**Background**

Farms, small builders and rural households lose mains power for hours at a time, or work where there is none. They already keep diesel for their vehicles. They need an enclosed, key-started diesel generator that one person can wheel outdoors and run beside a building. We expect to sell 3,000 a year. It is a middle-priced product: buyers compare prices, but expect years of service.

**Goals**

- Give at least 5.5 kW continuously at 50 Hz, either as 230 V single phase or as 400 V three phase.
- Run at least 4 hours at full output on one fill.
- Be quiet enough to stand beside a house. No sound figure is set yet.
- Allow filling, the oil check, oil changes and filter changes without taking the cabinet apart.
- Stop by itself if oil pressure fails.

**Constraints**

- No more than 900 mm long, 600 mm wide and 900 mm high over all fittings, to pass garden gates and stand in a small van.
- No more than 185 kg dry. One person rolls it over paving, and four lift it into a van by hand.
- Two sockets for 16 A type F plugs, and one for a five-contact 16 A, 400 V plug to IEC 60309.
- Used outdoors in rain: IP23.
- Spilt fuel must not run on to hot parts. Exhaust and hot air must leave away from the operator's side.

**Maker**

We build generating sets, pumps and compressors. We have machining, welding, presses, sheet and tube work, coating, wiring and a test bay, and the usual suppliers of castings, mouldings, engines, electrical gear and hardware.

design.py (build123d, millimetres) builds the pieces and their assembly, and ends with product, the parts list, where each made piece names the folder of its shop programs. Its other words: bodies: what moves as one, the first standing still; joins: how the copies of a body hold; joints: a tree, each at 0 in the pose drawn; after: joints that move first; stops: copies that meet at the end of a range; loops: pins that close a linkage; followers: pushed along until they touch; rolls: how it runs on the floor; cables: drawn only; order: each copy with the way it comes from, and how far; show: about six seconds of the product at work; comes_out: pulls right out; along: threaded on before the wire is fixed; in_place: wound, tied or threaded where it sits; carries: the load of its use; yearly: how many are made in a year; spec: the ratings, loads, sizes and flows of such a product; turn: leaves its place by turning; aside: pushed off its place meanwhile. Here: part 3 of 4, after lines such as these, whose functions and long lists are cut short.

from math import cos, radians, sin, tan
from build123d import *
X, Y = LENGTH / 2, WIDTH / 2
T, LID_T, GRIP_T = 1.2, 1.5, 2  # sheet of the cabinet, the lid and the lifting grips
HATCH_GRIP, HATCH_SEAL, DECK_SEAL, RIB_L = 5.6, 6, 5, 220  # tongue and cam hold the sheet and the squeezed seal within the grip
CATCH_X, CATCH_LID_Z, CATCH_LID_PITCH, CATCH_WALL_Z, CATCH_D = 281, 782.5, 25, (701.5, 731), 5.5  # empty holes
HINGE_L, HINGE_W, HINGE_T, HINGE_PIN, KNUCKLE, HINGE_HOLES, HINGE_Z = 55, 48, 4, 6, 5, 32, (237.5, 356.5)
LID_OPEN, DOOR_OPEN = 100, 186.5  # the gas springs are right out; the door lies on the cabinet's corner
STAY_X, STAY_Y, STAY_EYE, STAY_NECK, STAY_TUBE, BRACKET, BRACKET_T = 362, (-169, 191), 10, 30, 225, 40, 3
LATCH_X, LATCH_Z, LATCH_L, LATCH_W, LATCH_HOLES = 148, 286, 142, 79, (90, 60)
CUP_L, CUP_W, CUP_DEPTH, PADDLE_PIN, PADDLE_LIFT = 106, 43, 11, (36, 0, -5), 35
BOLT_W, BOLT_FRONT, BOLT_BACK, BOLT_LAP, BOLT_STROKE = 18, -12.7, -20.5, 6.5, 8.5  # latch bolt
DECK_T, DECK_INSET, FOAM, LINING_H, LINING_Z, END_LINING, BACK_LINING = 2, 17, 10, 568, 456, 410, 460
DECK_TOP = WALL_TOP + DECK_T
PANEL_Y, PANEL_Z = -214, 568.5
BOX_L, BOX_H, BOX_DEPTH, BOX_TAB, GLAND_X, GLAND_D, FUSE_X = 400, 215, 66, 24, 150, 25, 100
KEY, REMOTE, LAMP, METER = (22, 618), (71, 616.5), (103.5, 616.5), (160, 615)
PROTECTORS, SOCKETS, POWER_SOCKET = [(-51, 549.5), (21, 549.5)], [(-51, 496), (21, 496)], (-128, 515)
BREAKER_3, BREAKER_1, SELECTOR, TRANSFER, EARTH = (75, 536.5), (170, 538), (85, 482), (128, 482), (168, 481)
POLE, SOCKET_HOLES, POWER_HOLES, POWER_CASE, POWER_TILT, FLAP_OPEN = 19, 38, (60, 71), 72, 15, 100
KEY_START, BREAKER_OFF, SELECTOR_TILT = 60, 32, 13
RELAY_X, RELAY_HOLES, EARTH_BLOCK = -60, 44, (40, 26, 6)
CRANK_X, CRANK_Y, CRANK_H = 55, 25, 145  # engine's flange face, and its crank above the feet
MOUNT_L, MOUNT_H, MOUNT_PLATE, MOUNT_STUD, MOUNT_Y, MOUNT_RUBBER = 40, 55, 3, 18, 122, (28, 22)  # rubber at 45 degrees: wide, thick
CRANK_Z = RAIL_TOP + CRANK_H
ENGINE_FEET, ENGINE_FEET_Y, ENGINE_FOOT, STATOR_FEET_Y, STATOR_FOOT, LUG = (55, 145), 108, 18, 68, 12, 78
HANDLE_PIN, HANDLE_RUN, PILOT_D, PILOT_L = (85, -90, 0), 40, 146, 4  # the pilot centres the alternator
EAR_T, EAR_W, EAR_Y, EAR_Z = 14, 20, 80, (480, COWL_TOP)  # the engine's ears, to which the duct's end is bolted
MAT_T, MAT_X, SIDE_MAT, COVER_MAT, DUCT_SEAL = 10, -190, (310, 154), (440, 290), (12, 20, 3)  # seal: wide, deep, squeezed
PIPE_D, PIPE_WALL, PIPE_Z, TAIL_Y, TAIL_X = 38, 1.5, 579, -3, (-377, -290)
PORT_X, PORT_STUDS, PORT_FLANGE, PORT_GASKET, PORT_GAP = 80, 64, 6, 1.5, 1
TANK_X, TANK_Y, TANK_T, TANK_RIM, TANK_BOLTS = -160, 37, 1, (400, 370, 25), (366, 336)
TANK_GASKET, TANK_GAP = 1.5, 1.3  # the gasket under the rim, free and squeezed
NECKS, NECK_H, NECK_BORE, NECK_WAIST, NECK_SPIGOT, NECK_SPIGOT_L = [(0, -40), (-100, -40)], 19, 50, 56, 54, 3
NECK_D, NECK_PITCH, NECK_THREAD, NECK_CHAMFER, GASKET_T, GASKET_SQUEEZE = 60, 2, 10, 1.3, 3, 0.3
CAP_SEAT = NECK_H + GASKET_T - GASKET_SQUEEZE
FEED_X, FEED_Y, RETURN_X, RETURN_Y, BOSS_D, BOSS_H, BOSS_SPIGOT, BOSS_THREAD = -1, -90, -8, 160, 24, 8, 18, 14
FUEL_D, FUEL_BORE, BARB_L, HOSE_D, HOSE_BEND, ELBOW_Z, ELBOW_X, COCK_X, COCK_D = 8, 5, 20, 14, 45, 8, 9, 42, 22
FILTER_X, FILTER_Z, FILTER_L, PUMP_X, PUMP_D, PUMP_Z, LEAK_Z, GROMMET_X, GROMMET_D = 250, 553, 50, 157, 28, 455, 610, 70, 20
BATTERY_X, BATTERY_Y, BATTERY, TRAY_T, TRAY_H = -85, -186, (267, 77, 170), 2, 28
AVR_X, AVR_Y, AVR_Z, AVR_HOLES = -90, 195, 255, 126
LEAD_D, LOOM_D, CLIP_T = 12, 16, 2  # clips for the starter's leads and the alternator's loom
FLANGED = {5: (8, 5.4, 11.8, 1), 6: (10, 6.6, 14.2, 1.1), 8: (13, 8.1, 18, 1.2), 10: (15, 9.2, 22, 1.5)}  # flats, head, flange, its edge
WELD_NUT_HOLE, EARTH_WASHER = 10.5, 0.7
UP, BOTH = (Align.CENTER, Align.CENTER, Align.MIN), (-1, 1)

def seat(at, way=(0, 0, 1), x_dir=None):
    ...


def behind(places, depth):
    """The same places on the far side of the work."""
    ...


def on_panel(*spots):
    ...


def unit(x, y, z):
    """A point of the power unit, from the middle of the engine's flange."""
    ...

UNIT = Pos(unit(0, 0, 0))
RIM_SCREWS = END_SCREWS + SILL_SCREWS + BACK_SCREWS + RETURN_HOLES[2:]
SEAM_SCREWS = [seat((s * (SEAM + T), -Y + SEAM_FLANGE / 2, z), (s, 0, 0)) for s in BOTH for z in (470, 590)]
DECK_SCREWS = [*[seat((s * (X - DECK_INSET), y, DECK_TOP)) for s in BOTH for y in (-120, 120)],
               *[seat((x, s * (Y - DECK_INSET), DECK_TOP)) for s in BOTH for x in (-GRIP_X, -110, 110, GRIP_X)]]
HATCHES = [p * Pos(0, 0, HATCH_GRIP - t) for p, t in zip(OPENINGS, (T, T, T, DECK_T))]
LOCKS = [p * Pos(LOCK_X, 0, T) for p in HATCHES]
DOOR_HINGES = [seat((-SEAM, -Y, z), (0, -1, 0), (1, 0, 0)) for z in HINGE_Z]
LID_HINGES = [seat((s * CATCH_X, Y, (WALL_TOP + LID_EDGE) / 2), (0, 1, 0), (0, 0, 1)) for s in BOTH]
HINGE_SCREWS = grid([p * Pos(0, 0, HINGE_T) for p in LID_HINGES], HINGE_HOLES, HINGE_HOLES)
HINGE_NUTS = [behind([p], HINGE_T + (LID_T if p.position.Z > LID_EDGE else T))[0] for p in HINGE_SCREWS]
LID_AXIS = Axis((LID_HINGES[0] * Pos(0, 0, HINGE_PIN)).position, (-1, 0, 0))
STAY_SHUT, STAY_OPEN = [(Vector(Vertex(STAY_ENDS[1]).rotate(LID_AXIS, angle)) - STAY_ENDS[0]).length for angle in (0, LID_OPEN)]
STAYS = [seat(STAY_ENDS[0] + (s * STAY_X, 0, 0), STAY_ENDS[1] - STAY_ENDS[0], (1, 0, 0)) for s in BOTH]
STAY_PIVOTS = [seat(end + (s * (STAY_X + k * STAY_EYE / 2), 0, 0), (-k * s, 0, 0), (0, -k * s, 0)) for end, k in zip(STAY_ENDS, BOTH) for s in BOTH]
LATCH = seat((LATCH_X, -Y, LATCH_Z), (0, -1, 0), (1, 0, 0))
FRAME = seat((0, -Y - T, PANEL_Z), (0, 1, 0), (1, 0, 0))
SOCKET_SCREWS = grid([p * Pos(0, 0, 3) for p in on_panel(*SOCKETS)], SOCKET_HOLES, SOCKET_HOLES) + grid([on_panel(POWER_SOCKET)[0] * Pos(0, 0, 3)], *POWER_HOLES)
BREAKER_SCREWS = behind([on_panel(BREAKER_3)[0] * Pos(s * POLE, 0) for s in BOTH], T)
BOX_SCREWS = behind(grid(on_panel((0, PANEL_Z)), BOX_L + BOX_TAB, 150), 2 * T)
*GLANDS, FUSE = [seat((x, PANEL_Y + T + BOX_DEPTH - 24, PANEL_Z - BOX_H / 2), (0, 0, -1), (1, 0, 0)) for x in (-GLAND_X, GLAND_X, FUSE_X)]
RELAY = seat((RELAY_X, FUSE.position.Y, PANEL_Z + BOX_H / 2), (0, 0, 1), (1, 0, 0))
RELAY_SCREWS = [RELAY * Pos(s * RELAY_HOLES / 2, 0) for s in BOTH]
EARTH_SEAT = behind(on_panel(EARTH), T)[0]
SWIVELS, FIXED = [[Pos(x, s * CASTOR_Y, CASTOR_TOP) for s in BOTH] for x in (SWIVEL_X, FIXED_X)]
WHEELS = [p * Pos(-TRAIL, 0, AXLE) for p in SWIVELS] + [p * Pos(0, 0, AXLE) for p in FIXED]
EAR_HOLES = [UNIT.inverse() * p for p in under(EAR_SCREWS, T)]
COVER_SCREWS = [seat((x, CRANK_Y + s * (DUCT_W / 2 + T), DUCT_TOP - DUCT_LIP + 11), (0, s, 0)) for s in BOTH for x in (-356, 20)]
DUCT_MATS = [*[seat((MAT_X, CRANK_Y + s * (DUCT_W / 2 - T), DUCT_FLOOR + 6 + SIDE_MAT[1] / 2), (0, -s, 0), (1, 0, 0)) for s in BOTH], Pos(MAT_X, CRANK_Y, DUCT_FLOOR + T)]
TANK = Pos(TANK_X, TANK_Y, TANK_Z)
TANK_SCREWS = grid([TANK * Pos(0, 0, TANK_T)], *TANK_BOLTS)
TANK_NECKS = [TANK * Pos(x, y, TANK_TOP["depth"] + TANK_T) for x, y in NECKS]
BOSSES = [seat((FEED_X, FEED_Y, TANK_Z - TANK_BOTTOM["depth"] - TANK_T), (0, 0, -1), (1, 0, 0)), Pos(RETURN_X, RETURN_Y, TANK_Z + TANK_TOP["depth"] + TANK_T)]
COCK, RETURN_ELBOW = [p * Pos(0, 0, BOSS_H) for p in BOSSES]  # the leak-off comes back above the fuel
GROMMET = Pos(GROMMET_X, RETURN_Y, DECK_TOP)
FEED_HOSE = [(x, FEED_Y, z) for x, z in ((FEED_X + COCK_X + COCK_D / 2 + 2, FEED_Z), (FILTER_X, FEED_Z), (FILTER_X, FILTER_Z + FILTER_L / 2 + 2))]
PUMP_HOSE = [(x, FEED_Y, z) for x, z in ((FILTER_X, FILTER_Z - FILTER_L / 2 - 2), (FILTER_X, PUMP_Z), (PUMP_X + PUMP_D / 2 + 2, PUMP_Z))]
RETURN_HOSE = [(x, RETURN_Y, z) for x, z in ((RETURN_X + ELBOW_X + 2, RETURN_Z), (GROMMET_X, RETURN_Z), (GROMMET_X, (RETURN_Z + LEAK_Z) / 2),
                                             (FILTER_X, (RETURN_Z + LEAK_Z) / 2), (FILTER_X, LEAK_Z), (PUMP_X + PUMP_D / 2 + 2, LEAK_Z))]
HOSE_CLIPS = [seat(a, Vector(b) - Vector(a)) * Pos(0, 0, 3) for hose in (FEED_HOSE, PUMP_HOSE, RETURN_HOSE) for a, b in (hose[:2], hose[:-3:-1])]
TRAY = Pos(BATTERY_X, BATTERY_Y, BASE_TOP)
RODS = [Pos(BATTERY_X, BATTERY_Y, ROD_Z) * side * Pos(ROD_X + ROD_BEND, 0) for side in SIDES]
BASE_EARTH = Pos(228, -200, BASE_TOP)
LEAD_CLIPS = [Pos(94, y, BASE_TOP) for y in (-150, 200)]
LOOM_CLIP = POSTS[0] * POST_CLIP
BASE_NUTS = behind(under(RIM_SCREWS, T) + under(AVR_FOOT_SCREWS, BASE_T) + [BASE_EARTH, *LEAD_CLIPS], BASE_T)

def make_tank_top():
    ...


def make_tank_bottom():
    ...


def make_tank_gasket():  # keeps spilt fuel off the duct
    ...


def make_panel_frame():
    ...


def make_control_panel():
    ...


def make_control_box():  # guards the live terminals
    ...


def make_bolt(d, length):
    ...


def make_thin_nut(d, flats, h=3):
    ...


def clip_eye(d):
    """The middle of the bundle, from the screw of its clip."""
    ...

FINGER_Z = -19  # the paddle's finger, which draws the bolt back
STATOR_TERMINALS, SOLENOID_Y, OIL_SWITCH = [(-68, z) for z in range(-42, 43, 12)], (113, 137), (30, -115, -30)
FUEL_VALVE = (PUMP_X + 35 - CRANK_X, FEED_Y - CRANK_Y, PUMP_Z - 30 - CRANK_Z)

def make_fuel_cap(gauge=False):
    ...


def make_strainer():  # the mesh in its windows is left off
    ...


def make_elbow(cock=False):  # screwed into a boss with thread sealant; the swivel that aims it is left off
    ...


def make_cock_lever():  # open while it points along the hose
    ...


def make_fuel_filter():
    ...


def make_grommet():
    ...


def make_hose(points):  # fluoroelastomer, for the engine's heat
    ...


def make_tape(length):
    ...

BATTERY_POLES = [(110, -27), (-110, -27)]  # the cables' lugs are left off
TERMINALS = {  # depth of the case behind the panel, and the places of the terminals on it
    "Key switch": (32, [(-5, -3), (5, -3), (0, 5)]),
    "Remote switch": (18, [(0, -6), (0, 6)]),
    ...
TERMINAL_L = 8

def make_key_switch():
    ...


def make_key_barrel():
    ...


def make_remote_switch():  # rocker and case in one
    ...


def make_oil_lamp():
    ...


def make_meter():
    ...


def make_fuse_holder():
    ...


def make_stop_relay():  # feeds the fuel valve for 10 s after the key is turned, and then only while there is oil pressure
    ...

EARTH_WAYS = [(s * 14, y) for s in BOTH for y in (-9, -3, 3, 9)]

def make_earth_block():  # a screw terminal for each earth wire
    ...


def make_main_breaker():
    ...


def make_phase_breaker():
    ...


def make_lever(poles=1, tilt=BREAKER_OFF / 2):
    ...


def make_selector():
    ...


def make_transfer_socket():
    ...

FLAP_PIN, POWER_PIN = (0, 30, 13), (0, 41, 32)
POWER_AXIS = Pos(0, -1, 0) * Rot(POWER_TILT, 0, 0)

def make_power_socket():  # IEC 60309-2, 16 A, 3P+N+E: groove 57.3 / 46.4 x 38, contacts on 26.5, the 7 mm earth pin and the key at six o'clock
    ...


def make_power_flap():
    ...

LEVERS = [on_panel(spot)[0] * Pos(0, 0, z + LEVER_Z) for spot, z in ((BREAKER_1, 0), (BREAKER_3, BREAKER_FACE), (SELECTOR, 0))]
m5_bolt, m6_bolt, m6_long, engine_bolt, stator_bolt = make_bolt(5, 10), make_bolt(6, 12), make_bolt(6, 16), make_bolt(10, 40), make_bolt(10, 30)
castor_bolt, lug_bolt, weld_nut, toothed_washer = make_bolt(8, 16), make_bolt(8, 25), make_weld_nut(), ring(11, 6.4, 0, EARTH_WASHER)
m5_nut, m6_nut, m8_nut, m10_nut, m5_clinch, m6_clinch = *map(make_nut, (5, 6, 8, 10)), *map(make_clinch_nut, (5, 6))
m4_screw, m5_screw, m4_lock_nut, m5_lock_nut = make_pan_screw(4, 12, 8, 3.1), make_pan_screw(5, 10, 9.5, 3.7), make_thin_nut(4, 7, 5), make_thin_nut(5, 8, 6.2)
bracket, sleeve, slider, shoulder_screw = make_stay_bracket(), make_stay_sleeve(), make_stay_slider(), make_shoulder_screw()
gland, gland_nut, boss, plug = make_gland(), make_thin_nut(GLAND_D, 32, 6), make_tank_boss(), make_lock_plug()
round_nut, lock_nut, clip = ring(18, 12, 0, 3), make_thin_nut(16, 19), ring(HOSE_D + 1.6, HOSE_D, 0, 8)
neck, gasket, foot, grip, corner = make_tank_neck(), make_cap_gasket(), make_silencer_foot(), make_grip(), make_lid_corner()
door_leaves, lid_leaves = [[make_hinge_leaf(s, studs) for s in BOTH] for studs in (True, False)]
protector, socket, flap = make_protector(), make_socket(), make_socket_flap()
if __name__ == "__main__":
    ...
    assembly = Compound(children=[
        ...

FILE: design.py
        *[seat((s * CATCH_X, LID_T - Y, CATCH_LID_Z), (0, 1, 0), (1, 0, 0)) * make_tape(40) for s in BOTH],  # Hole tape
        *[p * lid_leaves[0] for p in LID_HINGES],  # Lid hinge fixed leaf
        *[p * lid_leaves[1] for p in LID_HINGES],  # Lid hinge moving leaf

        *[p * m5_screw for p in HINGE_SCREWS],  # Hinge screw
        *[p * m5_clinch for p in HINGE_NUTS],  # Hinge nut
        *[p * bracket for p in STAY_PIVOTS[:2]],  # Deck bracket
        *[p * bracket for p in STAY_PIVOTS[2:]],  # Lid bracket
        *[p * sleeve for p in STAYS],  # Stay sleeve
        *[p * slider for p in STAYS],  # Stay slider
        *[p * shoulder_screw for p in STAY_PIVOTS],  # Stay screw
        *[p * m5_lock_nut for p in behind(STAY_PIVOTS, BRACKET_T)],  # Stay nut
        Pos(TANK_X, TANK_Y, DECK_TOP) * make_tank_gasket(),  # Tank gasket-1
        TANK * make_tank_top(),  # Tank top-1
        TANK * Rot(180, 0, 0) * make_tank_bottom(),  # Tank bottom-1
        *[p * neck for p in TANK_NECKS],  # Tank neck
        *[p * Pos(0, 0, CAP_SEAT - GASKET_T) * gasket for p in TANK_NECKS],  # Cap gasket
        TANK_NECKS[0] * make_fuel_cap(),  # Fuel cap-1
        TANK_NECKS[1] * make_fuel_cap(gauge=True),  # Fuel gauge-1
        TANK_NECKS[0] * make_strainer(),  # Strainer-1
        *[p * boss for p in BOSSES],  # Tank boss
        COCK * make_elbow(cock=True),  # Fuel cock-1
        COCK * Pos(COCK_X, 0) * make_cock_lever(),  # Cock lever-1
        RETURN_ELBOW * make_elbow(),  # Return elbow-1
        GROMMET * make_grommet(),  # Grommet-1
        *[p * m6_bolt for p in TANK_SCREWS],  # Tank screw
        *[p * m6_clinch for p in behind(TANK_SCREWS, 2 * TANK_T + TANK_GAP + DECK_T)],  # Deck nut
        Pos(FILTER_X, FEED_Y, FILTER_Z) * make_fuel_filter(),  # Fuel filter-1
        Pos() * make_hose(FEED_HOSE),  # Feed hose-1
        Pos() * make_hose(PUMP_HOSE),  # Pump hose-1
        Pos() * make_hose(RETURN_HOSE),  # Return hose-1
        *[p * clip for p in HOSE_CLIPS],  # Hose clip
        FRAME * make_panel_frame(),  # Panel frame-1
        Pos() * make_control_panel(),  # Control panel-1
        Pos() * make_control_box(),  # Control box-1
        *[p * m5_bolt for p in BOX_SCREWS],  # Box screw
        *[p * m5_clinch for p in behind(BOX_SCREWS, 2 * T)],  # Box nut
        *[p * gland for p in GLANDS],  # Gland
        *[p * gland_nut for p in behind(GLANDS, T)],  # Gland nut
        FUSE * make_fuse_holder(),  # Fuse holder-1
        RELAY * make_stop_relay(),  # Stop relay-1
        *[p * m5_screw for p in RELAY_SCREWS],  # Relay screw
        *[p * m4_screw for p in SOCKET_SCREWS],  # Socket screw
        *[p * m4_lock_nut for p in behind(SOCKET_SCREWS, 3 + T)],  # Socket nut
        on_panel(KEY)[0] * make_key_switch(),  # Key switch-1
        on_panel(KEY)[0] * make_key_barrel(),  # Key barrel-1
        behind(on_panel(KEY), T)[0] * make_thin_nut(22, 27),  # Key nut-1
        on_panel(REMOTE)[0] * make_remote_switch(),  # Remote switch-1
        on_panel(LAMP)[0] * make_oil_lamp(),  # Oil lamp-1
        on_panel(METER)[0] * make_meter(),  # Meter-1
        *[p * protector for p in on_panel(*PROTECTORS)],  # Protector
        on_panel(BREAKER_1)[0] * make_main_breaker(),  # Main breaker-1
        LEVERS[0] * make_lever(),  # Main lever-1
        on_panel(BREAKER_3)[0] * make_phase_breaker(),  # Phase breaker-1
        LEVERS[1] * make_lever(poles=3),  # Phase lever-1
        *[p * m5_screw for p in BREAKER_SCREWS],  # Breaker screw
        on_panel(SELECTOR)[0] * make_selector(),  # Selector-1
        LEVERS[2] * make_lever(tilt=0),  # Selector lever-1
        *[p * round_nut for p in on_panel(*PROTECTORS, BREAKER_1, SELECTOR) + behind([*on_panel(LAMP), FUSE], T)],  # Round nut
        on_panel(TRANSFER)[0] * make_transfer_socket(),  # Transfer socket-1
        behind(on_panel(TRANSFER), T)[0] * make_thin_nut(20, 24),  # Transfer nut-1
        *[p * socket for p in on_panel(*SOCKETS)],  # Socket
        *[p * flap for p in on_panel(*SOCKETS)],  # Socket flap
        on_panel(POWER_SOCKET)[0] * make_power_socket(),  # Power socket-1
        on_panel(POWER_SOCKET)[0] * make_power_flap(),  # Power flap-1
        EARTH_SEAT * make_earth_block(),  # Earth block-1
        EARTH_SEAT * Pos(0, 0, EARTH_BLOCK[2]) * make_bolt(6, 25),  # Earth stud-1
        *[p * toothed_washer for p in (*on_panel(EARTH), BASE_EARTH)],  # Toothed washer
        BASE_EARTH * Pos(0, 0, EARTH_WASHER) * m6_bolt,  # Earth screw-1
        *[on_panel(EARTH)[0] * Pos(0, 0, EARTH_WASHER + z) * m6_nut for z in (0, 6)],  # Earth nut
    ])


# ---- The product

def each(name, *numbers):
    """The copies of a piece: 1 to n, or first to last."""
    return [f"{name}-{k}" for k in range(numbers[0] if len(numbers) > 1 else 1, numbers[-1] + 1)]


def point(place, *at):
    return [round(v, 3) for v in (place * Pos(at or (0, 0, 0))).position]


def way(place, *local):
    return [round(v, 4) for v in (place * Pos(local or (0, 0, 1))).position - place.position]


def put(copies, direction=(0, 0, 1), travel=60):
    return {"put": copies.split(", ") if isinstance(copies, str) else copies, "from": list(direction), "travel": travel}


def led(copies, *moves):
    return {"put": copies.split(", "), "path": [list(move) for move in moves]}


def driven(name, places, numbers=None, travel=40):
    """Fasteners go in along their axes; those that point the same way in one step."""
    steps = {}
    for k in numbers or range(1, len(places) + 1):
        steps.setdefault(tuple(way(places[k - 1])), []).append(f"{name}-{k}")
    return [put(copies, direction, travel) for direction, copies in steps.items()]


def group(name, first, *steps):
    return {"group": name, "steps": [{"put": first.split(", ")}, *steps]}


def made(material, finish, *names):
    return {name: {"folder": name.lower().replace(" ", "_"), "material": material, "finish": finish} for name in names}


def thread(d, pitch, start, end, male=True):
    return {"male": male, "d": d, "pitch": pitch, "from": list(start), "to": list(end)}


def axial(d, pitch, z0, z1, male=True):
    return thread(d, pitch, (0, 0, z0), (0, 0, z1), male)


def bought(what, material, finish, grams, *threads, **more):
    return {"bought": what, "material": material, "finish": finish, "grams": grams, "threads": list(threads), **more}


PITCH = {5: 0.8, 6: 1, 8: 1.25, 10: 1.5}


def bolts(d, length, *names):
    """Those that don't end in a serrated nut go in with medium threadlocker."""
    grams = round(d * d * (length + 2.5 * d) / 150)
    return dict.fromkeys(names, bought(f"hex flange bolt M{d} x {length}, class 8.8, zinc plated", "steel", "zinc steel", grams, axial(d, PITCH[d], -length, min(0, 40 - length))))


def nuts(d, *names):
    return dict.fromkeys(names, bought(f"serrated flange nut M{d}, class 8, zinc plated, DIN 6923", "steel", "zinc steel", round(d ** 3 / 75), axial(d, PITCH[d], 0, d, False)))


def hinge(name, on, at, axis, span=None, **more):
    return {"name": name, "type": "hinge", "on": on, "moves": name, "at": at, "axis": axis, **({"range": span} if span else {}), **more}


def hatch_steps(k):
    place, out = HATCHES[k - 1], way(HATCHES[k - 1])
    inward = way(place, 0, 0, -1)
    return [group(f"hatch {k}", f"Hatch-{k}", put([f"Hatch tongue-{k}", *each("Hatch rib", 2 * k - 1, 2 * k)], inward), put([f"Hatch lining-{k}", HATCH_SEALS[k - 1]], inward)),
            led(f"@hatch {k}", way(place, 14, 0, 0), way(place, 0, 0, 40)),
            put(f"Lock barrel-{k}, Lock plug-{k}", out), put(f"Lock nut-{k}", inward), put(f"Lock cam-{k}", inward)]


def wall_steps(k, wall, out, soft):
    return [group(f"end {k}", wall, put(f"Grip-{2 * k - 1}", BACK, 100), put(f"Grip-{2 * k}", FRONT, 100),
                  *driven("Wall nut", WALL_NUTS, NUTS_IN[wall]), *driven("Hinge nut", HINGE_NUTS, HINGE_NUTS_IN[wall]), put(soft, -Vector(out)), *hatch_steps(k)),
            put(f"@end {k}", out, 200)]


FRONT, BACK, LEFT, RIGHT, BELOW = (0, -1, 0), (0, 1, 0), (-1, 0, 0), (1, 0, 0), (0, 0, -1)
WALL_NUTS = behind(DECK_SCREWS, 0)
NUTS_IN = {"Left wall-1": (1, 2, 5, 9), "Right wall-1": (3, 4, 8, 12), "Front wall-1": (6, 7), "Back wall-1": (10, 11)}
HINGE_NUTS_IN = {"Left wall-1": (1, 2), "Right wall-1": (5, 6), "Lid-1": (3, 4, 7, 8)}
LID = ["Lid-1", "Lid grip-1", *each("Lid corner", 4), *each("Lid hinge moving leaf", 2), *each("Lid bracket", 2), *each("Hole tape", 2),
       *[f"Hinge {part}-{k}" for part in ("screw", "nut") for k in HINGE_NUTS_IN["Lid-1"]]]
STAY_STROKE = round(STAY_OPEN - STAY_SHUT, 2)
RAILS, HATCH_SEALS = ["Front rail-1", "Back rail-1"], [*each("Hatch seal", 3), "Deck seal-1"]
HOSE_ENDS = [("Feed hose-1", "Fuel cock-1"), ("Feed hose-1", "Fuel filter-1"), ("Pump hose-1", "Fuel filter-1"), ("Pump hose-1", "Engine-1"),
             ("Return hose-1", "Return elbow-1"), ("Return hose-1", "Engine-1")]
ENGINE = "diesel engine 532 cc, air-cooled, 8.5 kW at 3000 rpm, electric start 12 V with relay, taper shaft"
ALTERNATOR = "alternator 230/400 V, 50 Hz, 7 kW, two-pole, brushed, with changeover relay"
SWIVEL, CASTOR = [f"{kind} castor 100 x 32 polyurethane, 151 high, plate 114 x 100, 150 kg, {brake}"
                  for kind, brake in (("swivel", "pedal brake on wheel and fork"), ("fixed", "no brake"))]
MOUNT, PADDLE = "inclined anti-vibration mount, 45 degrees, 55 high, two studs M10, 55 Shore A, 120 N/mm", "flush paddle latch 142 x 79, sprung bolt"
LOCK, STUD_HINGE, LID_HINGE = "quarter-turn hatch lock 16 mm, slotted, with detent", "cabinet hinge 55 x 48, four studs M5", "cabinet hinge 55 x 48, four holes"
STAY, GLAND = "gas spring with eyes 8/18, stroke 200, length 485, 100 N", "cable gland M25 x 1.5, cable 9 to 17 mm, nylon"
SCHUKO, CEE = "panel socket type F 230 V 16 A, sprung flap", "angled panel socket IEC 60309 400 V 16 A 3P+N+E, sprung flap"
STARTER, MAIN, PHASE = "key switch 12 V 30 A, off-on-start", "circuit breaker 1-pole 230 V 29 A", "circuit breaker 3-pole 400 V 10 A"
TOGGLE, FUEL_COCK = "toggle switch M12, on-off-on, 10 A 250 V", "angled fuel cock M14 x 1.5, 8 mm barb"
PAINT, BLACK, ZINC, PLASTIC = "#d9a514 paint", "black paint", "zinc steel", "black plastic"
PORT_THREADS = [thread(8, 1.25, *[(PORT_X - CRANK_X - x, s * PORT_STUDS / 2, PIPE_Z - CRANK_Z) for x in (3, 19)]) for s in BOTH]
LUG_THREADS = [thread(8, 1.25, (0, i * LUG, j * LUG), (22, i * LUG, j * LUG), False) for i in BOTH for j in BOTH]
EAR_THREADS = [thread(6, 1, point(p), point(p, 0, 0, -EAR_T), False) for p in EAR_HOLES]
CAP_THREAD = axial(NECK_D, NECK_PITCH, NECK_H - NECK_THREAD + 1, CAP_SEAT, False)
ELBOW_THREAD = axial(BOSS_THREAD, 1.5, 0, -BOSS_H - TANK_T)


def leaf_studs(s):
    return [thread(5, 0.8, *[(s * HINGE_HOLES / 2, j * HINGE_HOLES / 2, z) for z in (0, -9)]) for j in BOTH]


# Wiring. An end is a point and the way that the wire leaves it. Lugs, and the sleeves that the glands grip, are left off
SPOTS = {"Key switch": KEY, "Remote switch": REMOTE, "Oil lamp": LAMP, "Meter": METER, "Main breaker": BREAKER_1, "Phase breaker": BREAKER_3,
         "Selector": SELECTOR, "Transfer socket": TRANSFER, "Power socket": POWER_SOCKET,
         **{f"{name} {k}": spot for name, spots in (("Protector", PROTECTORS), ("Socket", SOCKETS)) for k, spot in enumerate(spots, 1)}}
GEAR = {name: on_panel(spot)[0] for name, spot in SPOTS.items()} | {"Fuse holder": FUSE, "Stop relay": RELAY}
LOOM_Y = PANEL_Y + BOX_DEPTH - 14
IN_LEAD_CLIPS = [Vector((p * Pos(clip_eye(LEAD_D)) * Pos(0, y)).position) for p in LEAD_CLIPS for y in (-22, 0, 22)]
UNDER_CRADLE = [(90, -205, 300), (84, -198, 205), *IN_LEAD_CLIPS, (78, 234, 215), (72, 215, 330), (72, 175, 415)]
WIRE, MAIN_WIRE, STARTER_WIRE = 3.4, 4, 8  # across the insulation of 2.5, 4 and 16 square mm


def pin(name, k):
    depth, spots = TERMINALS[name.rstrip(" 12")]
    return point(GEAR[name], *spots[k], -depth - TERMINAL_L), way(GEAR[name], 0, 0, -1)


def alternator(k):
    return unit(-320, *STATOR_TERMINALS[k]), LEFT


def wire(colour, start, end, via=(), d=WIRE):
    (a, out), (b, into) = start, end
    stops = [Vector(p) for p in (a, *via, b)]
    ways = [Vector(out), *[(q - p).normalized() for p, q in zip(stops, stops[2:])], -Vector(into)]
    return {"d": d, "finish": f"{colour} plastic", "through": [["frame", [round(v, 1) for v in p], [round(v, 2) for v in w]] for p, w in zip(stops, ways)]}


def link(colour, start, end):
    """From terminal to terminal inside the control box."""
    a, b = [Vector(x, LOOM_Y, z) for x, _, z in (start[0], end[0])]
    turn = (b - a).normalized() * 8
    return wire(colour, start, end, [a + turn, b - turn])


def loom(gland, wires):
    """Wires that leave the control box side by side through a gland, each with its route and size."""
    cables = []
    for k, (colour, start, end, route, d) in enumerate(wires):
        u, v = WIRE * (k % 3 - 1), WIRE * (k // 3 - 1.5)
        via = [(start[0][0], LOOM_Y, start[0][2] + 4), *[point(gland, u, v, z) for z in (-24, -10, 10, 30, 42)], *[(x, y + u, z + v) for x, y, z in route]]
        cables.append(wire(colour, start, end, via, d))
    return cables


EARTHS = [(point(EARTH_SEAT, *spot, EARTH_BLOCK[2] + 3), BACK) for spot in EARTH_WAYS]
STARTER_PLUS, SOLENOID = [(unit(58, y, 80), LEFT) for y in SOLENOID_Y]
PLUS, MINUS = [(point(TRAY, *spot, TRAY_T + BATTERY[2] + 16), (0, 0, 1)) for spot in BATTERY_POLES]
FEED, RUN, START = [pin("Key switch", k) for k in range(3)]
PHASES = ("brown", "black", "grey")

TO_ALTERNATOR = [(-160, -160, 380), (-185, -132, 385), *[point(LOOM_CLIP * Pos(clip_eye(LOOM_D)), 0, y, 0) for y in (20, 0, -20)], (-300, -90, 380)]

CABLES = [
    *loom(GLANDS[0], [
        *[(colour, pin("Phase breaker", k), alternator(k), TO_ALTERNATOR, WIRE) for k, colour in enumerate(PHASES)],
        ("brown", pin("Main breaker", 0), alternator(3), TO_ALTERNATOR, MAIN_WIRE),
        ("green", EARTHS[0], (unit(-300, -50, -70), LEFT), TO_ALTERNATOR, MAIN_WIRE),
        *[("blue", pin(f"Socket {k}", 1), alternator(4), TO_ALTERNATOR, WIRE) for k in (1, 2)],
        *[("white", pin("Selector", k), alternator(5 + k), TO_ALTERNATOR, WIRE) for k in range(3)]]),
    *loom(GLANDS[1], [  # the earth, and the 12 V circuit, which returns through the engine
        ("red", pin("Fuse holder", 0), PLUS, [(110, -195, 400), (45, -212, 390)], WIRE),
        ("yellow", START, SOLENOID, [(120, -185, 360), *[(x + 3.5, y + WIRE / 3, z + 1.5 * WIRE) for x, y, z in UNDER_CRADLE]], WIRE),
        ("orange", pin("Stop relay", 3), (unit(*FUEL_VALVE), RIGHT), [(180, -155, 400), (208, -120, 418)], WIRE),
        ("black", pin("Oil lamp", 1), (unit(*OIL_SWITCH), FRONT), [(105, -150, 350)], WIRE),
        ("green", EARTHS[1], (point(BASE_EARTH, 0, 0, EARTH_WASHER + FLANGED[6][1]), (0, 0, 1)), [(200, -190, 280)], MAIN_WIRE)]),
    *[link(colour, pin("Phase breaker", 3 + k), pin("Power socket", 1 + k)) for k, colour in enumerate(PHASES)],
    *[link("brown", pin("Main breaker", 1), pin(f"Protector {k}", 0)) for k in (1, 2)],
    *[link("brown", pin(f"Protector {k}", 1), pin(f"Socket {k}", 0)) for k in (1, 2)],
    link("blue", pin("Socket 1", 1), pin("Power socket", 4)),
    link("brown", pin("Main breaker", 0), pin("Meter", 0)), link("blue", pin("Socket 2", 1), pin("Meter", 1)),
    *[link("green", start, end) for start, end in zip(EARTHS[2:], (pin("Socket 1", 2), pin("Socket 2", 2), pin("Power socket", 0)))],
    *[link(colour, pin("Stop relay", k), end) for k, (colour, end) in enumerate([("orange", RUN), ("green", EARTHS[5]), ("black", pin("Oil lamp", 1))])],
    link("red", pin("Fuse holder", 1), FEED), link("orange", RUN, pin("Oil lamp", 0)), link("red", FEED, pin("Remote switch", 0)),
    *[link(colour, pin("Transfer socket", k), end) for k, (colour, end) in enumerate([("red", pin("Remote switch", 1)), ("yellow", START), ("orange", RUN), ("green", EARTHS[6])])],
    wire("red", PLUS, STARTER_PLUS, [(32, -213, 388), (72, -210, 378), *[(x - 2, y, z) for x, y, z in UNDER_CRADLE]], STARTER_WIRE),
    wire("black", MINUS, (unit(15, -90, 45), FRONT), [(-185, -213, 392), (-120, -205, 385), (-40, -170, 390)], STARTER_WIRE),
    *[wire(colour, ((AVR_X - 12 + 8 * k, AVR_Y + 17, AVR_Z - 17), (0, 0, 1)), end, [(-150, 215, 320 + 5 * k), (-285, 190, 340 + 5 * k), (-300, 100, 345 + 5 * k)])
      for k, (colour, end) in enumerate([("red", (unit(-314, 40, 8), LEFT)), ("white", (unit(-314, 40, -8), LEFT)), ("brown", alternator(3)), ("blue", alternator(4))])],
]

product = {
    "name": "Enclosed diesel generator, 230/400 V, 6.5 kW",
    "yearly": 3000,
    "pieces": {
        **made("steel DC01", PAINT, "Left wall", "Right wall", "Back wall", "Front wall", "Sill", "Door", "Hatch", "Hatch tongue", "Hatch rib", "Grip",
               "Lid", "Lid corner", "Lid grip", "Panel frame"),
        **{name: made("mild steel S235", finish, "Stay bracket")["Stay bracket"] for name, finish in (("Deck bracket", BLACK), ("Lid bracket", PAINT))},
        **made("steel DC01", BLACK, "Control panel", "Control box", "Deck", "Tank top", "Tank bottom", "Duct", "Duct cover",
               "Silencer top", "Silencer bottom", "Baffle", "Silencer foot", "Battery tray", "Oil tray"),
        **made("mild steel S235", BLACK, "Base", "Castor beam", "Front rail", "Back rail", "Cross member", "Duct post", "Regulator bracket",
               "Tail pipe", "Inlet pipe", "Exhaust flange", "Exhaust guard", "Mount bracket", "Battery bar"),
        **made("mild steel S235", ZINC, "Battery rod"),
        "Tank neck": made("mild steel S235", BLACK, "Tank neck")["Tank neck"] | {"threads": [axial(NECK_D, NECK_PITCH, NECK_H - NECK_THREAD, NECK_H)]},
        **made("rubber NBR", "black rubber", "Cap gasket", "Tank gasket"),
        **made("foam", "dark grey foam", "Door lining", "Wall lining", "Left lining", "Right lining", "Hatch lining"),  # a self-extinguishing acoustic grade
        **bolts(5, 10, "Latch screw", "Box screw"), **bolts(6, 16, "Clip screw"), **bolts(6, 25, "Earth stud"), **bolts(8, 16, "Castor bolt"), **bolts(8, 25, "Lug bolt"),
        **bolts(6, 12, "Rim screw", "Seam screw", "Deck screw", "Tank screw", "Duct screw", "Cover screw", "Regulator screw", "Earth screw"),
        **bolts(10, 40, "Engine bolt"), **bolts(10, 30, "Stator bolt"), **bolts(10, 280, "Rotor bolt"),
        **nuts(5, "Stud nut", "Latch nut"), **nuts(6, "Rod nut", "Earth nut", "Clip nut"), **nuts(8, "Port nut"), **nuts(10, "Mount nut", "Foot nut"),
        **dict.fromkeys(["Wall nut", "Seam nut", "Deck nut", "Duct nut", "Base nut", "Post nut", "Bracket nut"], {"bought": "CLINCH M6"}),
        **dict.fromkeys(["Hinge nut", "Box nut"], {"bought": "CLINCH M5"}),
        **dict.fromkeys(["Hinge screw", "Breaker screw", "Relay screw"], {"bought": "ISO7045 M5x10"}),  # with threadlocker
        "Socket screw": {"bought": "ISO7045 M4x12"},
        "Socket nut": {"bought": "ISO10511 M4"},
        "Stay nut": {"bought": "ISO7040 M5"},
        "Stay screw": bought("shoulder screw 6 x 10, M5, ISO 7379, 12.9", "alloy steel 12.9", "blackened steel", 6, axial(5, 0.8, -2.4, -9.5)),
        "Stay sleeve": bought(STAY, "mild steel S235", BLACK, 130),
        "Stay slider": bought(STAY, "steel C35", "chrome", 105),
        "Toothed washer": bought("toothed lock washer 6.4, DIN 6797 A", "spring steel", ZINC, 0.4),
        "Weld nut": bought("hexagon weld nut M8, DIN 929", "mild steel", "steel", 6, axial(8, 1.25, -0.9, 6.5, False)),
        "Swivel plate": bought(SWIVEL, ZINC, ZINC, 350),
        "Swivel fork": bought(SWIVEL, ZINC, ZINC, 450),
        "Swivel wheel": bought(SWIVEL, "rubber PU", "dark grey", 240),
        "Fixed fork": bought(CASTOR, ZINC, ZINC, 500),
        "Fixed wheel": bought(CASTOR, "rubber PU", "dark grey", 240),
        "Mount plate": bought(MOUNT, ZINC, ZINC, 75, axial(10, 1.5, 0, -MOUNT_STUD)),
        "Mount top": bought(MOUNT, ZINC, ZINC, 85, axial(10, 1.5, MOUNT_H, MOUNT_H + MOUNT_STUD)),
        "Mount rubber": bought(MOUNT, "rubber CR", "black rubber", 35),
        "Engine": bought(ENGINE, "cast aluminium", "aluminium", 33000, *PORT_THREADS, *LUG_THREADS, *EAR_THREADS),
        "Engine cowl": bought(ENGINE, "pressed steel", BLACK, 3000),
        "Crankshaft": bought(ENGINE, "forged steel", "steel", 17000, thread(10, 1.5, (-45, 0, 0), (-15, 0, 0), False)),
        "Speed handle": bought(ENGINE, "steel", "red paint", 80),
        "Stator": bought(ALTERNATOR, "cast aluminium", "aluminium", 20000),
        "Rotor": bought(ALTERNATOR, "steel", "copper", 11000),
        "Bearing cap": bought(ALTERNATOR, "PA66", PLASTIC, 7),
        "Exhaust gasket": bought("exhaust gasket 1.5 mm, bore 38", "graphite felt", "dark grey", 5),
        "Bellows": bought("weld-in exhaust bellows for 38 mm pipe, 121 long", "stainless steel 304", "steel", 170),
        **{name: bought(f"glass-fibre needle mat {MAT_T} mm, foil-faced, 550 C, {length} x {width}", "glass fibre", "aluminium", round(length * width / 700))
           for name, (length, width) in (("Duct mat", SIDE_MAT), ("Cover mat", COVER_MAT))},
        "Duct seal": bought("soft silicone sponge strip 12 x 20, 200 C", "silicone foam", "dark grey", 60),
        **{name: bought(f"soft self-adhesive EPDM foam tape 8 x {t}, 15 kPa at 40%", "foam", "black rubber", t) for name, t in (("Hatch seal", HATCH_SEAL), ("Deck seal", DECK_SEAL))},
        "Battery": bought("sealed lead-acid battery 12 V 32 Ah, 267 x 77 x 170", "ABS", PLASTIC, 9600),
        "Pole boot": bought("insulating boot for a 12 mm terminal post", "rubber EPDM", "black rubber", 7),
        **{name: bought(f"cushioned cable clamp {d} mm, band 15 wide, M6", ZINC, ZINC, d) for name, d in (("Lead clip", LEAD_D), ("Loom clip", LOOM_D))},
        "Regulator": bought("automatic voltage regulator, potted, for a 7 kW alternator", "PBT", PLASTIC, 300),
        "Fuel cap": bought("vented fuel cap M60 x 2", "PA6", PLASTIC, 45, CAP_THREAD),
        "Fuel gauge": bought("screw-on float gauge M60 x 2", "PA6", "red plastic", 60, CAP_THREAD),
        "Strainer": bought("filler strainer 48 x 73, nylon mesh", "PA6", "white plastic", 12),
        "Tank boss": bought("weld boss M14 x 1.5, 24 x 8", "mild steel", BLACK, 20, axial(BOSS_THREAD, 1.5, -TANK_T, BOSS_H, False)),
        "Fuel cock": bought(FUEL_COCK, "zinc die-cast", ZINC, 90, ELBOW_THREAD),
        "Cock lever": bought(FUEL_COCK, "acetal", PLASTIC, 5),
        "Return elbow": bought("elbow hose barb fitting M14 x 1.5, hose 8 mm, brass", "brass", "brass", 50, ELBOW_THREAD),
        "Grommet": bought("rubber grommet for a 20 mm hole, 20 x 14, 2 mm panel", "rubber NBR", "black rubber", 2, flexible=True),
        "Fuel filter": bought("in-line diesel filter, 8 mm spigots", "PA6", "white plastic", 30),
        **dict.fromkeys(["Feed hose", "Pump hose", "Return hose"], bought("fuel hose 7.6 x 14, FKM", "rubber FKM", "black rubber", 55, flexible=True, tube=HOSE_D)),
        "Hose clip": bought("spring band hose clip 14", "spring steel", ZINC, 3, flexible=True),
        **{name: bought("soft self-adhesive EPDM foam tape 8 x 4, 15 kPa at 40%", "foam", "black rubber", grams) for name, grams in (("Lid seal", 10), ("Door buffer", 2), ("Battery pad", 1), ("Hole tape", 0.2))},
        "Door hinge fixed leaf": bought(STUD_HINGE, "zinc die-cast", BLACK, 55, *leaf_studs(-1)),
        "Door hinge moving leaf": bought(STUD_HINGE, "zinc die-cast", BLACK, 50, *leaf_studs(1)),
        "Lid hinge fixed leaf": bought(LID_HINGE, "zinc die-cast", BLACK, 55),
        "Lid hinge moving leaf": bought(LID_HINGE, "zinc die-cast", BLACK, 50),
        "Latch housing": bought(PADDLE, "zinc die-cast", BLACK, 140),
        "Latch paddle": bought(PADDLE, "zinc die-cast", "chrome", 45),
        "Latch bolt": bought(PADDLE, ZINC, ZINC, 70),
        "Lock barrel": bought(LOCK, "zinc die-cast", BLACK, 16, axial(16, 1, 0, -10)),
        "Lock plug": bought(LOCK, "zinc die-cast", BLACK, 5),
        "Lock nut": bought(LOCK, ZINC, ZINC, 3, axial(16, 1, 0, 3, False)),
        "Lock cam": bought(LOCK, ZINC, ZINC, 10),
        "Gland": bought(GLAND, "PA6", "light grey plastic", 19, axial(GLAND_D, 1.5, 0, -9)),  # body, seal and dome nut in one
        "Gland nut": bought(GLAND, "PA6", "light grey plastic", 3, axial(GLAND_D, 1.5, 0, 6, False)),
        "Fuse holder": bought("panel fuse holder M12 with fuse 5 A 32 V", "bakelite", PLASTIC, 10, axial(12, 1, 0, -12)),
        "Stop relay": bought("low-oil shutdown relay 12 V 10 A, potted, 10 s start delay", "PBT", PLASTIC, 70, *[thread(5, 0.8, (s * RELAY_HOLES / 2, 0, -T), (s * RELAY_HOLES / 2, 0, -13), False) for s in BOTH]),
        "Earth block": bought("earth terminal block, 8 ways, 6 mm2, M6 fixing", "brass", "nickel", 50),
        "Key switch": bought(STARTER, "zinc die-cast", "chrome", 70, axial(22, 1.5, 0, -32)),
        "Key barrel": bought(STARTER, "brass", "nickel", 15),
        "Key nut": bought("thin panel nut M22x1.5, hexagon 27", "brass", "nickel", 6, axial(22, 1.5, 0, 3, False)),
        "Remote switch": bought("snap-in rocker switch 30 x 27, 1-pole, 16 A", "PA66", "red plastic", 12),
        "Oil lamp": bought("oil warning lamp, LED, 12 V 0.2 W, M12", "PC", "red", 6, axial(12, 1, 0, -22)),
        "Meter": bought("snap-in meter for volts, hertz and hours, 230 V 1 W", "PC", "dark grey plastic", 55),
        "Protector": bought("push-reset thermal protector 250 V 16 A", "bakelite", PLASTIC, 20, axial(12, 1, 0, 4)),
        "Main breaker": bought(MAIN, "bakelite", PLASTIC, 70, axial(12, 1, 0, 3.5)),
        "Main lever": bought(MAIN, "PA66", "white plastic", 2),
        "Phase breaker": bought(PHASE, "bakelite", "light grey plastic", 210, *[thread(5, 0.8, (s * POLE, 0, 0), (s * POLE, 0, 12), False) for s in BOTH]),
        "Phase lever": bought(PHASE, "PA66", PLASTIC, 6),
        "Selector": bought(TOGGLE, "thermoset plastic", PLASTIC, 22, axial(12, 1, 0, 5)),
        "Selector lever": bought(TOGGLE, "brass", "chrome", 5),
        "Round nut": bought("round panel nut M12x1, 18 across", "brass", "nickel", 3, axial(12, 1, 0, 3, False)),
        "Transfer socket": bought("round panel socket 20 mm, 8 pins, 5 A", "zinc die-cast", "nickel", 18, axial(20, 1.5, 0, -14)),
        "Transfer nut": bought("thin panel nut M20x1.5, hexagon 24", "brass", "nickel", 5, axial(20, 1.5, 0, 3, False)),
        "Socket": bought(SCHUKO, "PA6 V0", "blue plastic", 45),
        "Socket flap": bought(SCHUKO, "PA6 V0", "blue plastic", 8),
        "Power socket": bought(CEE, "PA6 V0", "light grey plastic", 130),
        "Power flap": bought(CEE, "PA6 V0", "red plastic", 20),
    },
    "bodies": {
        "frame": ["Base-1"],
        "door": ["Door-1", "Door lining-1", "Latch housing-1", *each("Door hinge moving leaf", 2), *each("Stud nut", 3, 4), *each("Stud nut", 7, 8),
                 *each("Latch screw", 4), *each("Latch nut", 4)],
        "paddle": ["Latch paddle-1"],
        "latch bolt": ["Latch bolt-1"],
        "lid": [*LID, *each("Stay screw", 3, 4), *each("Stay nut", 3, 4)],
        **{f"{part} {k}": [f"Stay {part}-{k}"] for part in ("sleeve", "slider") for k in (1, 2)},
        **{f"lock {k}": [f"Lock plug-{k}", f"Lock cam-{k}"] for k in (1, 2, 3, 4)},
        "fuel cock": ["Cock lever-1"],
        "fuel cap": ["Fuel cap-1", "Cap gasket-1"],
        "crank": ["Crankshaft-1", "Rotor-1", "Rotor bolt-1"],
        "speed handle": ["Speed handle-1"],
        "key": ["Key barrel-1"],
        "main breaker": ["Main lever-1"],
        "phase breaker": ["Phase lever-1"],
        "selector": ["Selector lever-1"],
        "power flap": ["Power flap-1"],
        **{f"flap {k}": [f"Socket flap-{k}"] for k in (1, 2)},
        **{f"swivel {k}": [f"Swivel fork-{k}"] for k in (1, 2)},
        **{f"{kind} wheel {k}": [f"{kind.title()} wheel-{k}"] for kind in ("swivel", "fixed") for k in (1, 2)},
    },
    "joins": [
        *[["Base-1", piece, "weld"] for piece in [*each("Castor beam", 2), "Battery tray-1", "Oil tray-1"]],  # MIG stitches
        *[[nut, f"Castor beam-{1 + k // 8}", "weld"] for k, nut in enumerate(each("Weld nut", 16))],  # projection welds
        *[[rail, cross, "weld"] for rail in RAILS for cross in each("Cross member", 2)],  # MIG
        *[[piece, RAILS[k % 2], "weld"] for k, piece in enumerate(each("Duct post", 4) + each("Mount bracket", 4))],
        *[["Silencer top-1", piece, "weld"] for piece in ("Silencer bottom-1", "Tail pipe-1", "Inlet pipe-1")],  # seam weld, MIG
        ["Tail pipe-1", "Exhaust guard-1", "weld"],  # MIG, from behind
        *[["Silencer bottom-1", piece, "weld"] for piece in ("Baffle-1", *each("Silencer foot", 2))],
        *[["Bellows-1", piece, "weld"] for piece in ("Exhaust flange-1", "Inlet pipe-1")],  # TIG
        ["Rotor-1", "Crankshaft-1", "press"],  # a taper that its bolt draws tight
        *[["Tank top-1", piece, "weld"] for piece in ["Tank bottom-1", *each("Tank neck", 2)]],  # seam weld, TIG
        ["Tank bottom-1", "Tank boss-1", "solder"], ["Tank top-1", "Tank boss-2", "solder"],  # silver-brazed by torch
        ["Strainer-1", "Tank neck-1", "rests"],
        *[[grip, "Left wall-1" if k < 2 else "Right wall-1", "weld"] for k, grip in enumerate(each("Grip", 4))],  # TIG
        *[["Lid-1", piece, "weld"] for piece in ["Lid grip-1", *each("Lid corner", 4)]],
        *[[bracket, f"{sheet}-1", "weld"] for sheet in ("Deck", "Lid") for bracket in each(f"{sheet} bracket", 2)],
        ["Panel frame-1", "Front wall-1", "weld"],
        *[[f"Hatch-{k}", f"Hatch {part}-{k}", how] for k in (1, 2, 3, 4) for part, how in (("tongue", "weld"), ("lining", "glue"))],  # spot welds
        *[[f"Hatch-{k}", seal, "glue"] for k, seal in enumerate(HATCH_SEALS, 1)],
        *[[f"Hatch-{1 + k // 2}", rib, "weld"] for k, rib in enumerate(each("Hatch rib", 8))],  # spot welds
        *[[f"Wall nut-{k}", wall, "press"] for wall, numbers in NUTS_IN.items() for k in numbers],  # these and the next nuts are clinched
        *[[f"Hinge nut-{k}", wall, "press"] for wall, numbers in HINGE_NUTS_IN.items() for k in numbers],
        *[[nut, sheet, "press"] for name, count, sheet in (("Seam nut", 4, "Control panel-1"), ("Box nut", 4, "Control panel-1"), ("Deck nut", 4, "Deck-1"), ("Duct nut", 4, "Duct-1"),
                                                           ("Base nut", len(BASE_NUTS), "Base-1"), ("Bracket nut", 2, "Regulator bracket-1")) for nut in each(name, count)],
        *[[f"Post nut-{k}", f"Duct post-{k}", "press"] for k in (1, 2, 3, 4)],
        ["Door lining-1", "Door-1", "glue"], ["Wall lining-1", "Back wall-1", "glue"], ["Lid seal-1", "Deck-1", "glue"],
        ["Left lining-1", "Left wall-1", "glue"], ["Duct seal-1", "Left wall-1", "glue"], ["Right lining-1", "Right wall-1", "glue"],
        ["Cover mat-1", "Duct cover-1", "glue"], *[[mat, "Duct-1", "glue"] for mat in each("Duct mat", 3)],  # a high-temperature silicate cement, on the mats' cool side
        *[[boot, "Battery-1", "press"] for boot in each("Pole boot", 2)],  # pushed on by hand
        ["Door buffer-1", "Sill-1", "glue"], *[[pad, "Battery tray-1", "glue"] for pad in each("Battery pad", 2)],
        *[[tape, "Lid-1", "glue"] for tape in each("Hole tape", 2)],  # shuts the lid's empty holes from behind
        ["Remote switch-1", "Control panel-1", "snap"], ["Meter-1", "Control panel-1", "snap"],
        *[[clip, hose, "clamp"] for clip, (hose, _) in zip(each("Hose clip", 6), HOSE_ENDS)],
        *[[hose, spigot, "press"] for hose, spigot in HOSE_ENDS],  # pushed over the barb by hand
    ],

    "joints": [
        hinge("door", "frame", point(DOOR_HINGES[0], 0, 0, HINGE_PIN), [0, 0, -1], [0, DOOR_OPEN], after={"paddle": PADDLE_LIFT}),
        hinge("paddle", "door", point(LATCH, *PADDLE_PIN), [0, 0, 1], [0, PADDLE_LIFT], holds_by="hand"),  # the bolt's spring returns it
        {"name": "latch bolt", "type": "slide", "on": "door", "moves": "latch bolt", "at": point(LATCH, 50, 0, FINGER_Z), "axis": [1, 0, 0], "range": [-BOLT_STROKE, 0]},
        hinge("lid", "frame", list(LID_AXIS.position), [-1, 0, 0], [0, LID_OPEN], holds_by=["Stay slider-1", "Stay sleeve-1"]),  # the gas springs lift it from 20 degrees on; below that its weight shuts it
        *[hinge(f"slider {k}", "frame", point(p), [1, 0, 0]) for k, p in enumerate(STAYS, 1)],  # free on its screw; the lid moves it through 6 degrees
        *[{"name": f"sleeve {k}", "type": "slide", "on": f"slider {k}", "moves": f"sleeve {k}", "at": point(p, 0, 0, STAY_SHUT / 2), "axis": way(p),
           "range": [0, STAY_STROKE]} for k, p in enumerate(STAYS, 1)],
        {"name": "fuel cap", "type": "screw", "on": "frame", "moves": "fuel cap", "at": point(TANK_NECKS[0]), "axis": [0, 0, 1], "pitch": NECK_PITCH,
         "range": [0, 360 * NECK_THREAD / NECK_PITCH], "comes_out": True, "after": {"lid": LID_OPEN}},
        *[hinge(f"lock {k}", "frame", point(p), way(p), [0, 90], holds_by=[f"Lock plug-{k}", f"Lock barrel-{k}"]) for k, p in enumerate(LOCKS, 1)],
        hinge("fuel cock", "frame", point(COCK, COCK_X, 0, 0), [0, 0, -1], [0, 90], holds_by=["Cock lever-1", "Fuel cock-1"]),
        hinge("crank", "frame", point(UNIT), [-1, 0, 0]),
        hinge("speed handle", "frame", list(unit(*HANDLE_PIN)), [0, -1, 0], [0, HANDLE_RUN], holds_by=["Speed handle-1", "Engine-1"]),
        hinge("key", "frame", point(on_panel(KEY)[0]), [0, 1, 0], [0, KEY_START], holds_by=["Key barrel-1", "Key switch-1"]),  # on at half way; springs back from start
        hinge("main breaker", "frame", point(LEVERS[0]), [1, 0, 0], [0, BREAKER_OFF], holds_by=["Main lever-1", "Main breaker-1"]),
        hinge("phase breaker", "frame", point(LEVERS[1]), [1, 0, 0], [0, BREAKER_OFF], holds_by=["Phase lever-1", "Phase breaker-1"]),
        hinge("selector", "frame", point(LEVERS[2]), [1, 0, 0], [-SELECTOR_TILT, SELECTOR_TILT], holds_by=["Selector lever-1", "Selector-1"]),
        hinge("power flap", "frame", point(on_panel(POWER_SOCKET)[0] * POWER_AXIS, *POWER_PIN), [-1, 0, 0], [0, FLAP_OPEN], holds_by="hand"),  # the flaps spring shut
        *[hinge(f"flap {k}", "frame", point(p, *FLAP_PIN), [-1, 0, 0], [0, FLAP_OPEN], holds_by="hand") for k, p in enumerate(on_panel(*SOCKETS), 1)],
        *[hinge(f"swivel {k}", "frame", point(p), [0, 0, 1]) for k, p in enumerate(SWIVELS, 1)],
        *[hinge(f"swivel wheel {k}", f"swivel {k}", point(p), [0, 1, 0]) for k, p in enumerate(WHEELS[:2], 1)],
        *[hinge(f"fixed wheel {k}", "frame", point(p), [0, 1, 0]) for k, p in enumerate(WHEELS[2:], 1)],
    ],
    "stops": [
        {"joint": "door", "at": 0, "between": ["Door-1", "Door buffer-1"]},  # which presses the latch bolt against its keeper
        {"joint": "door", "at": DOOR_OPEN, "between": ["Door-1", "Left wall-1"]},
        {"joint": "lid", "at": 0, "between": ["Lid-1", "Lid seal-1"]},
        {"joint": "lid", "at": LID_OPEN, "between": ["Stay slider-1", "Stay sleeve-1"]},
        *[{"joint": f"sleeve {k}", "at": STAY_STROKE, "between": [f"Stay slider-{k}", f"Stay sleeve-{k}"]} for k in (1, 2)],
    ],
    "loops": [{"between": [f"sleeve {k}", "lid"], "at": point(p, 0, 0, STAY_SHUT), "axis": [1, 0, 0]} for k, p in enumerate(STAYS, 1)],
    "followers": [{"joint": "latch bolt", "between": ["Latch bolt-1", "Latch paddle-1"], "toward": 1}],
    "cables": CABLES,
    "rolls": {"along": [1, 0, 0], "wheels": [[f"{kind} wheel {k}", f"{kind.title()} wheel-{k}"] for kind in ("swivel", "fixed") for k in (1, 2)]},
    "order": [  # sheet is coated between welding and lining; the wires go in before the control box and the deck
        {"put": ["Base-1"]}, *driven("Base nut", BASE_NUTS),
        *[step for k in (1, 2) for step in (group(f"beam {k}", f"Castor beam-{k}", put(each("Weld nut", 8 * k - 7, 8 * k))), put(f"@beam {k}", BELOW))],
        put("Battery tray-1, Oil tray-1"), put(each("Battery pad", 2)), put("Toothed washer-2"), put("Earth screw-1"),
        *[led(f"Battery rod-{k}", way(p, -18, 0, 0), (0, 0, 40)) | {"turn": {"at": point(p), "axis": way(p, 0, 1, 0), "angle": 90}} for k, p in enumerate(RODS, 1)],
        put(each("Lead clip", 2)), put(each("Clip screw", 2)),
        *[put(f"Mount plate-{k}, Mount rubber-{k}, Mount top-{k}") for k in (1, 2, 3, 4)],
        put(each("Mount nut", 4), BELOW),
        *[put(f"Swivel plate-{k}, Swivel fork-{k}, Swivel wheel-{k}", BELOW) for k in (1, 2)],
        *[put(f"Fixed fork-{k}, Fixed wheel-{k}", BELOW) for k in (1, 2)],
        *[led(", ".join(each("Castor bolt", 16)[k::2]), (0, 0, -17), (0, 15 * s, 0), (0, 0, -150)) for k, s in enumerate(BOTH)],
        *[group(f"post {k}", f"Duct post-{k}", put(f"Post nut-{k}", BELOW, 300)) for k in (1, 2, 3, 4)],
        group("power unit", ", ".join(RAILS), put(each("Cross member", 2)), put(each("Mount bracket", 4)), *[put(f"@post {k}") for k in (1, 2, 3, 4)],
              put("Loom clip-1", FRONT), put("Clip screw-3", FRONT), put("Clip nut-1", BACK),
              put("Engine-1, Engine cowl-1, Crankshaft-1, Speed handle-1", travel=300), put("Stator-1, Rotor-1", LEFT, 400),
              put(each("Lug bolt", 4), LEFT, 400), put("Rotor bolt-1", LEFT, 300), put("Bearing cap-1", LEFT), put(each("Engine bolt", 4) + each("Stator bolt", 2), BELOW),
              *[led(nut, (0, 0, 20), (0, 100 * BOTH[k % 2], 0)) for k, nut in enumerate(each("Foot nut", 4))], led("Foot nut-5, Foot nut-6", (0, 0, 28), (-100, 0, 0))),
        put("@power unit", travel=200),
        *[led(nut, (0, 0, 18), (0, 200 * BOTH[k % 2], 0)) for k, nut in enumerate(each("Mount nut", 5, 8))],
        group("duct", "Duct-1", *driven("Duct nut", behind(COVER_SCREWS, 0)), *driven("Duct mat", DUCT_MATS)), put("@duct", LEFT, 500),
        put(each("Duct screw", 5, 8), LEFT, 500), put("Exhaust gasket-1", LEFT, 500),
        group("silencer bottom", "Silencer bottom-1", put("Baffle-1", travel=80), put(each("Silencer foot", 2), BELOW)),
        group("silencer top", "Silencer top-1", put("Tail pipe-1", LEFT, 100), put("Exhaust guard-1", LEFT), put("Inlet pipe-1", RIGHT, 100), put("Bellows-1", RIGHT), put("Exhaust flange-1", RIGHT)),
        group("silencer", "@silencer bottom", put("@silencer top", travel=80)), put("@silencer", LEFT, 500),
        led("Port nut-1, Port nut-2", (-20, 0, 0), (0, 0, 200)), put(each("Duct screw", 4), travel=300),
        group("duct cover", "Duct cover-1", put("Cover mat-1", BELOW)), put("@duct cover", travel=150), *driven("Cover screw", COVER_SCREWS, travel=150),
        put("Battery-1", travel=450), put("Battery bar-1", travel=450), put(each("Rod nut", 2), travel=450), put(each("Pole boot", 2), travel=450),
        group("bracket", "Regulator bracket-1", put(each("Bracket nut", 2), FRONT)),
        put("@bracket", BACK, 100), put(each("Regulator screw", 2), travel=600), put("Regulator-1", BACK, 100), put(each("Regulator screw", 3, 4), BACK, 100),
        {"put": ["Pump hose-1"], "in_place": "threaded"}, put("Fuel filter-1", travel=250), {"put": each("Hose clip", 3, 4), "in_place": "opened"},  # hoses are bent into place and pushed on
        *wall_steps(1, "Left wall-1", LEFT, "Left lining-1, Duct seal-1"), group("sill", "Sill-1", put("Door buffer-1", FRONT)), put("@sill", FRONT),
        group("door", "Door-1", put("Door lining-1", BACK),
              {"put": ["Latch housing-1", "Latch paddle-1", "Latch bolt-1"], "turn": {"at": point(LATCH, LATCH_L / 2, 0, 0), "axis": [0, 0, 1], "angle": 90}, "from": [0, -1, 0], "travel": 60},
              put(each("Latch screw", 4), FRONT), put(each("Latch nut", 4), BACK),
              *[put(f"Door hinge fixed leaf-{k}, Door hinge moving leaf-{k}", FRONT) for k in (1, 2)], put(each("Stud nut", 3, 4) + each("Stud nut", 7, 8), BACK)),
        put("@door", FRONT), *[led(f"Stud nut-{k}", (0, 55, 0), (0, 0, 600)) for k in (1, 2, 5, 6)],
        *wall_steps(2, "Right wall-1", RIGHT, "Right lining-1"),
        group("panel", "Control panel-1", *driven("Seam nut", behind(SEAM_SCREWS, 0)), put(each("Box nut", 4), FRONT),
              put("Key switch-1, Key barrel-1", FRONT), put("Remote switch-1, Oil lamp-1, Meter-1, Transfer socket-1", FRONT),
              put("Phase breaker-1, Phase lever-1", FRONT), put("Power socket-1, Power flap-1", FRONT), *[put(f"Socket-{k}, Socket flap-{k}", FRONT) for k in (1, 2)],
              put("Protector-1, Protector-2, Earth block-1", BACK), put("Earth stud-1", BACK), put("Main breaker-1, Main lever-1", BACK), put("Selector-1, Selector lever-1", BACK),
              put([*each("Round nut", 4), "Toothed washer-1", *each("Socket screw", 12)], FRONT), put("Earth nut-1", FRONT), put("Earth nut-2", FRONT),
              put("Round nut-5, Key nut-1, Transfer nut-1, Breaker screw-1, Breaker screw-2", BACK), put(each("Socket nut", 12), BACK),
              group("box", "Control box-1", put("Gland-1, Gland-2, Fuse holder-1", BELOW), led("Gland nut-1, Gland nut-2, Round nut-6", (0, 0, 45), (0, -80, 0)),
                    put("Stop relay-1", FRONT, 80), put(each("Relay screw", 2))),
              put("@box", BACK), put(each("Box screw", 4), BACK, 80)),
        put("@panel", FRONT, 120),
        group("front", "Front wall-1", put("Panel frame-1", FRONT), *driven("Wall nut", WALL_NUTS, NUTS_IN["Front wall-1"])), put("@front", FRONT),
        *[led(screw, (30 * BOTH[k // 2], 0, 0), (0, 60, 0), (0, 0, 320)) for k, screw in enumerate(each("Seam screw", 4))],
        group("back", "Back wall-1", *driven("Wall nut", WALL_NUTS, NUTS_IN["Back wall-1"]), put("Wall lining-1", FRONT), *hatch_steps(3)),
        put("@back", BACK), *driven("Rim screw", RIM_SCREWS),
        group("tank top", "Tank top-1", put([*each("Tank neck", 2), "Tank boss-2"])),
        group("tank", "Tank bottom-1", put("Tank boss-1", BELOW), put("@tank top")),
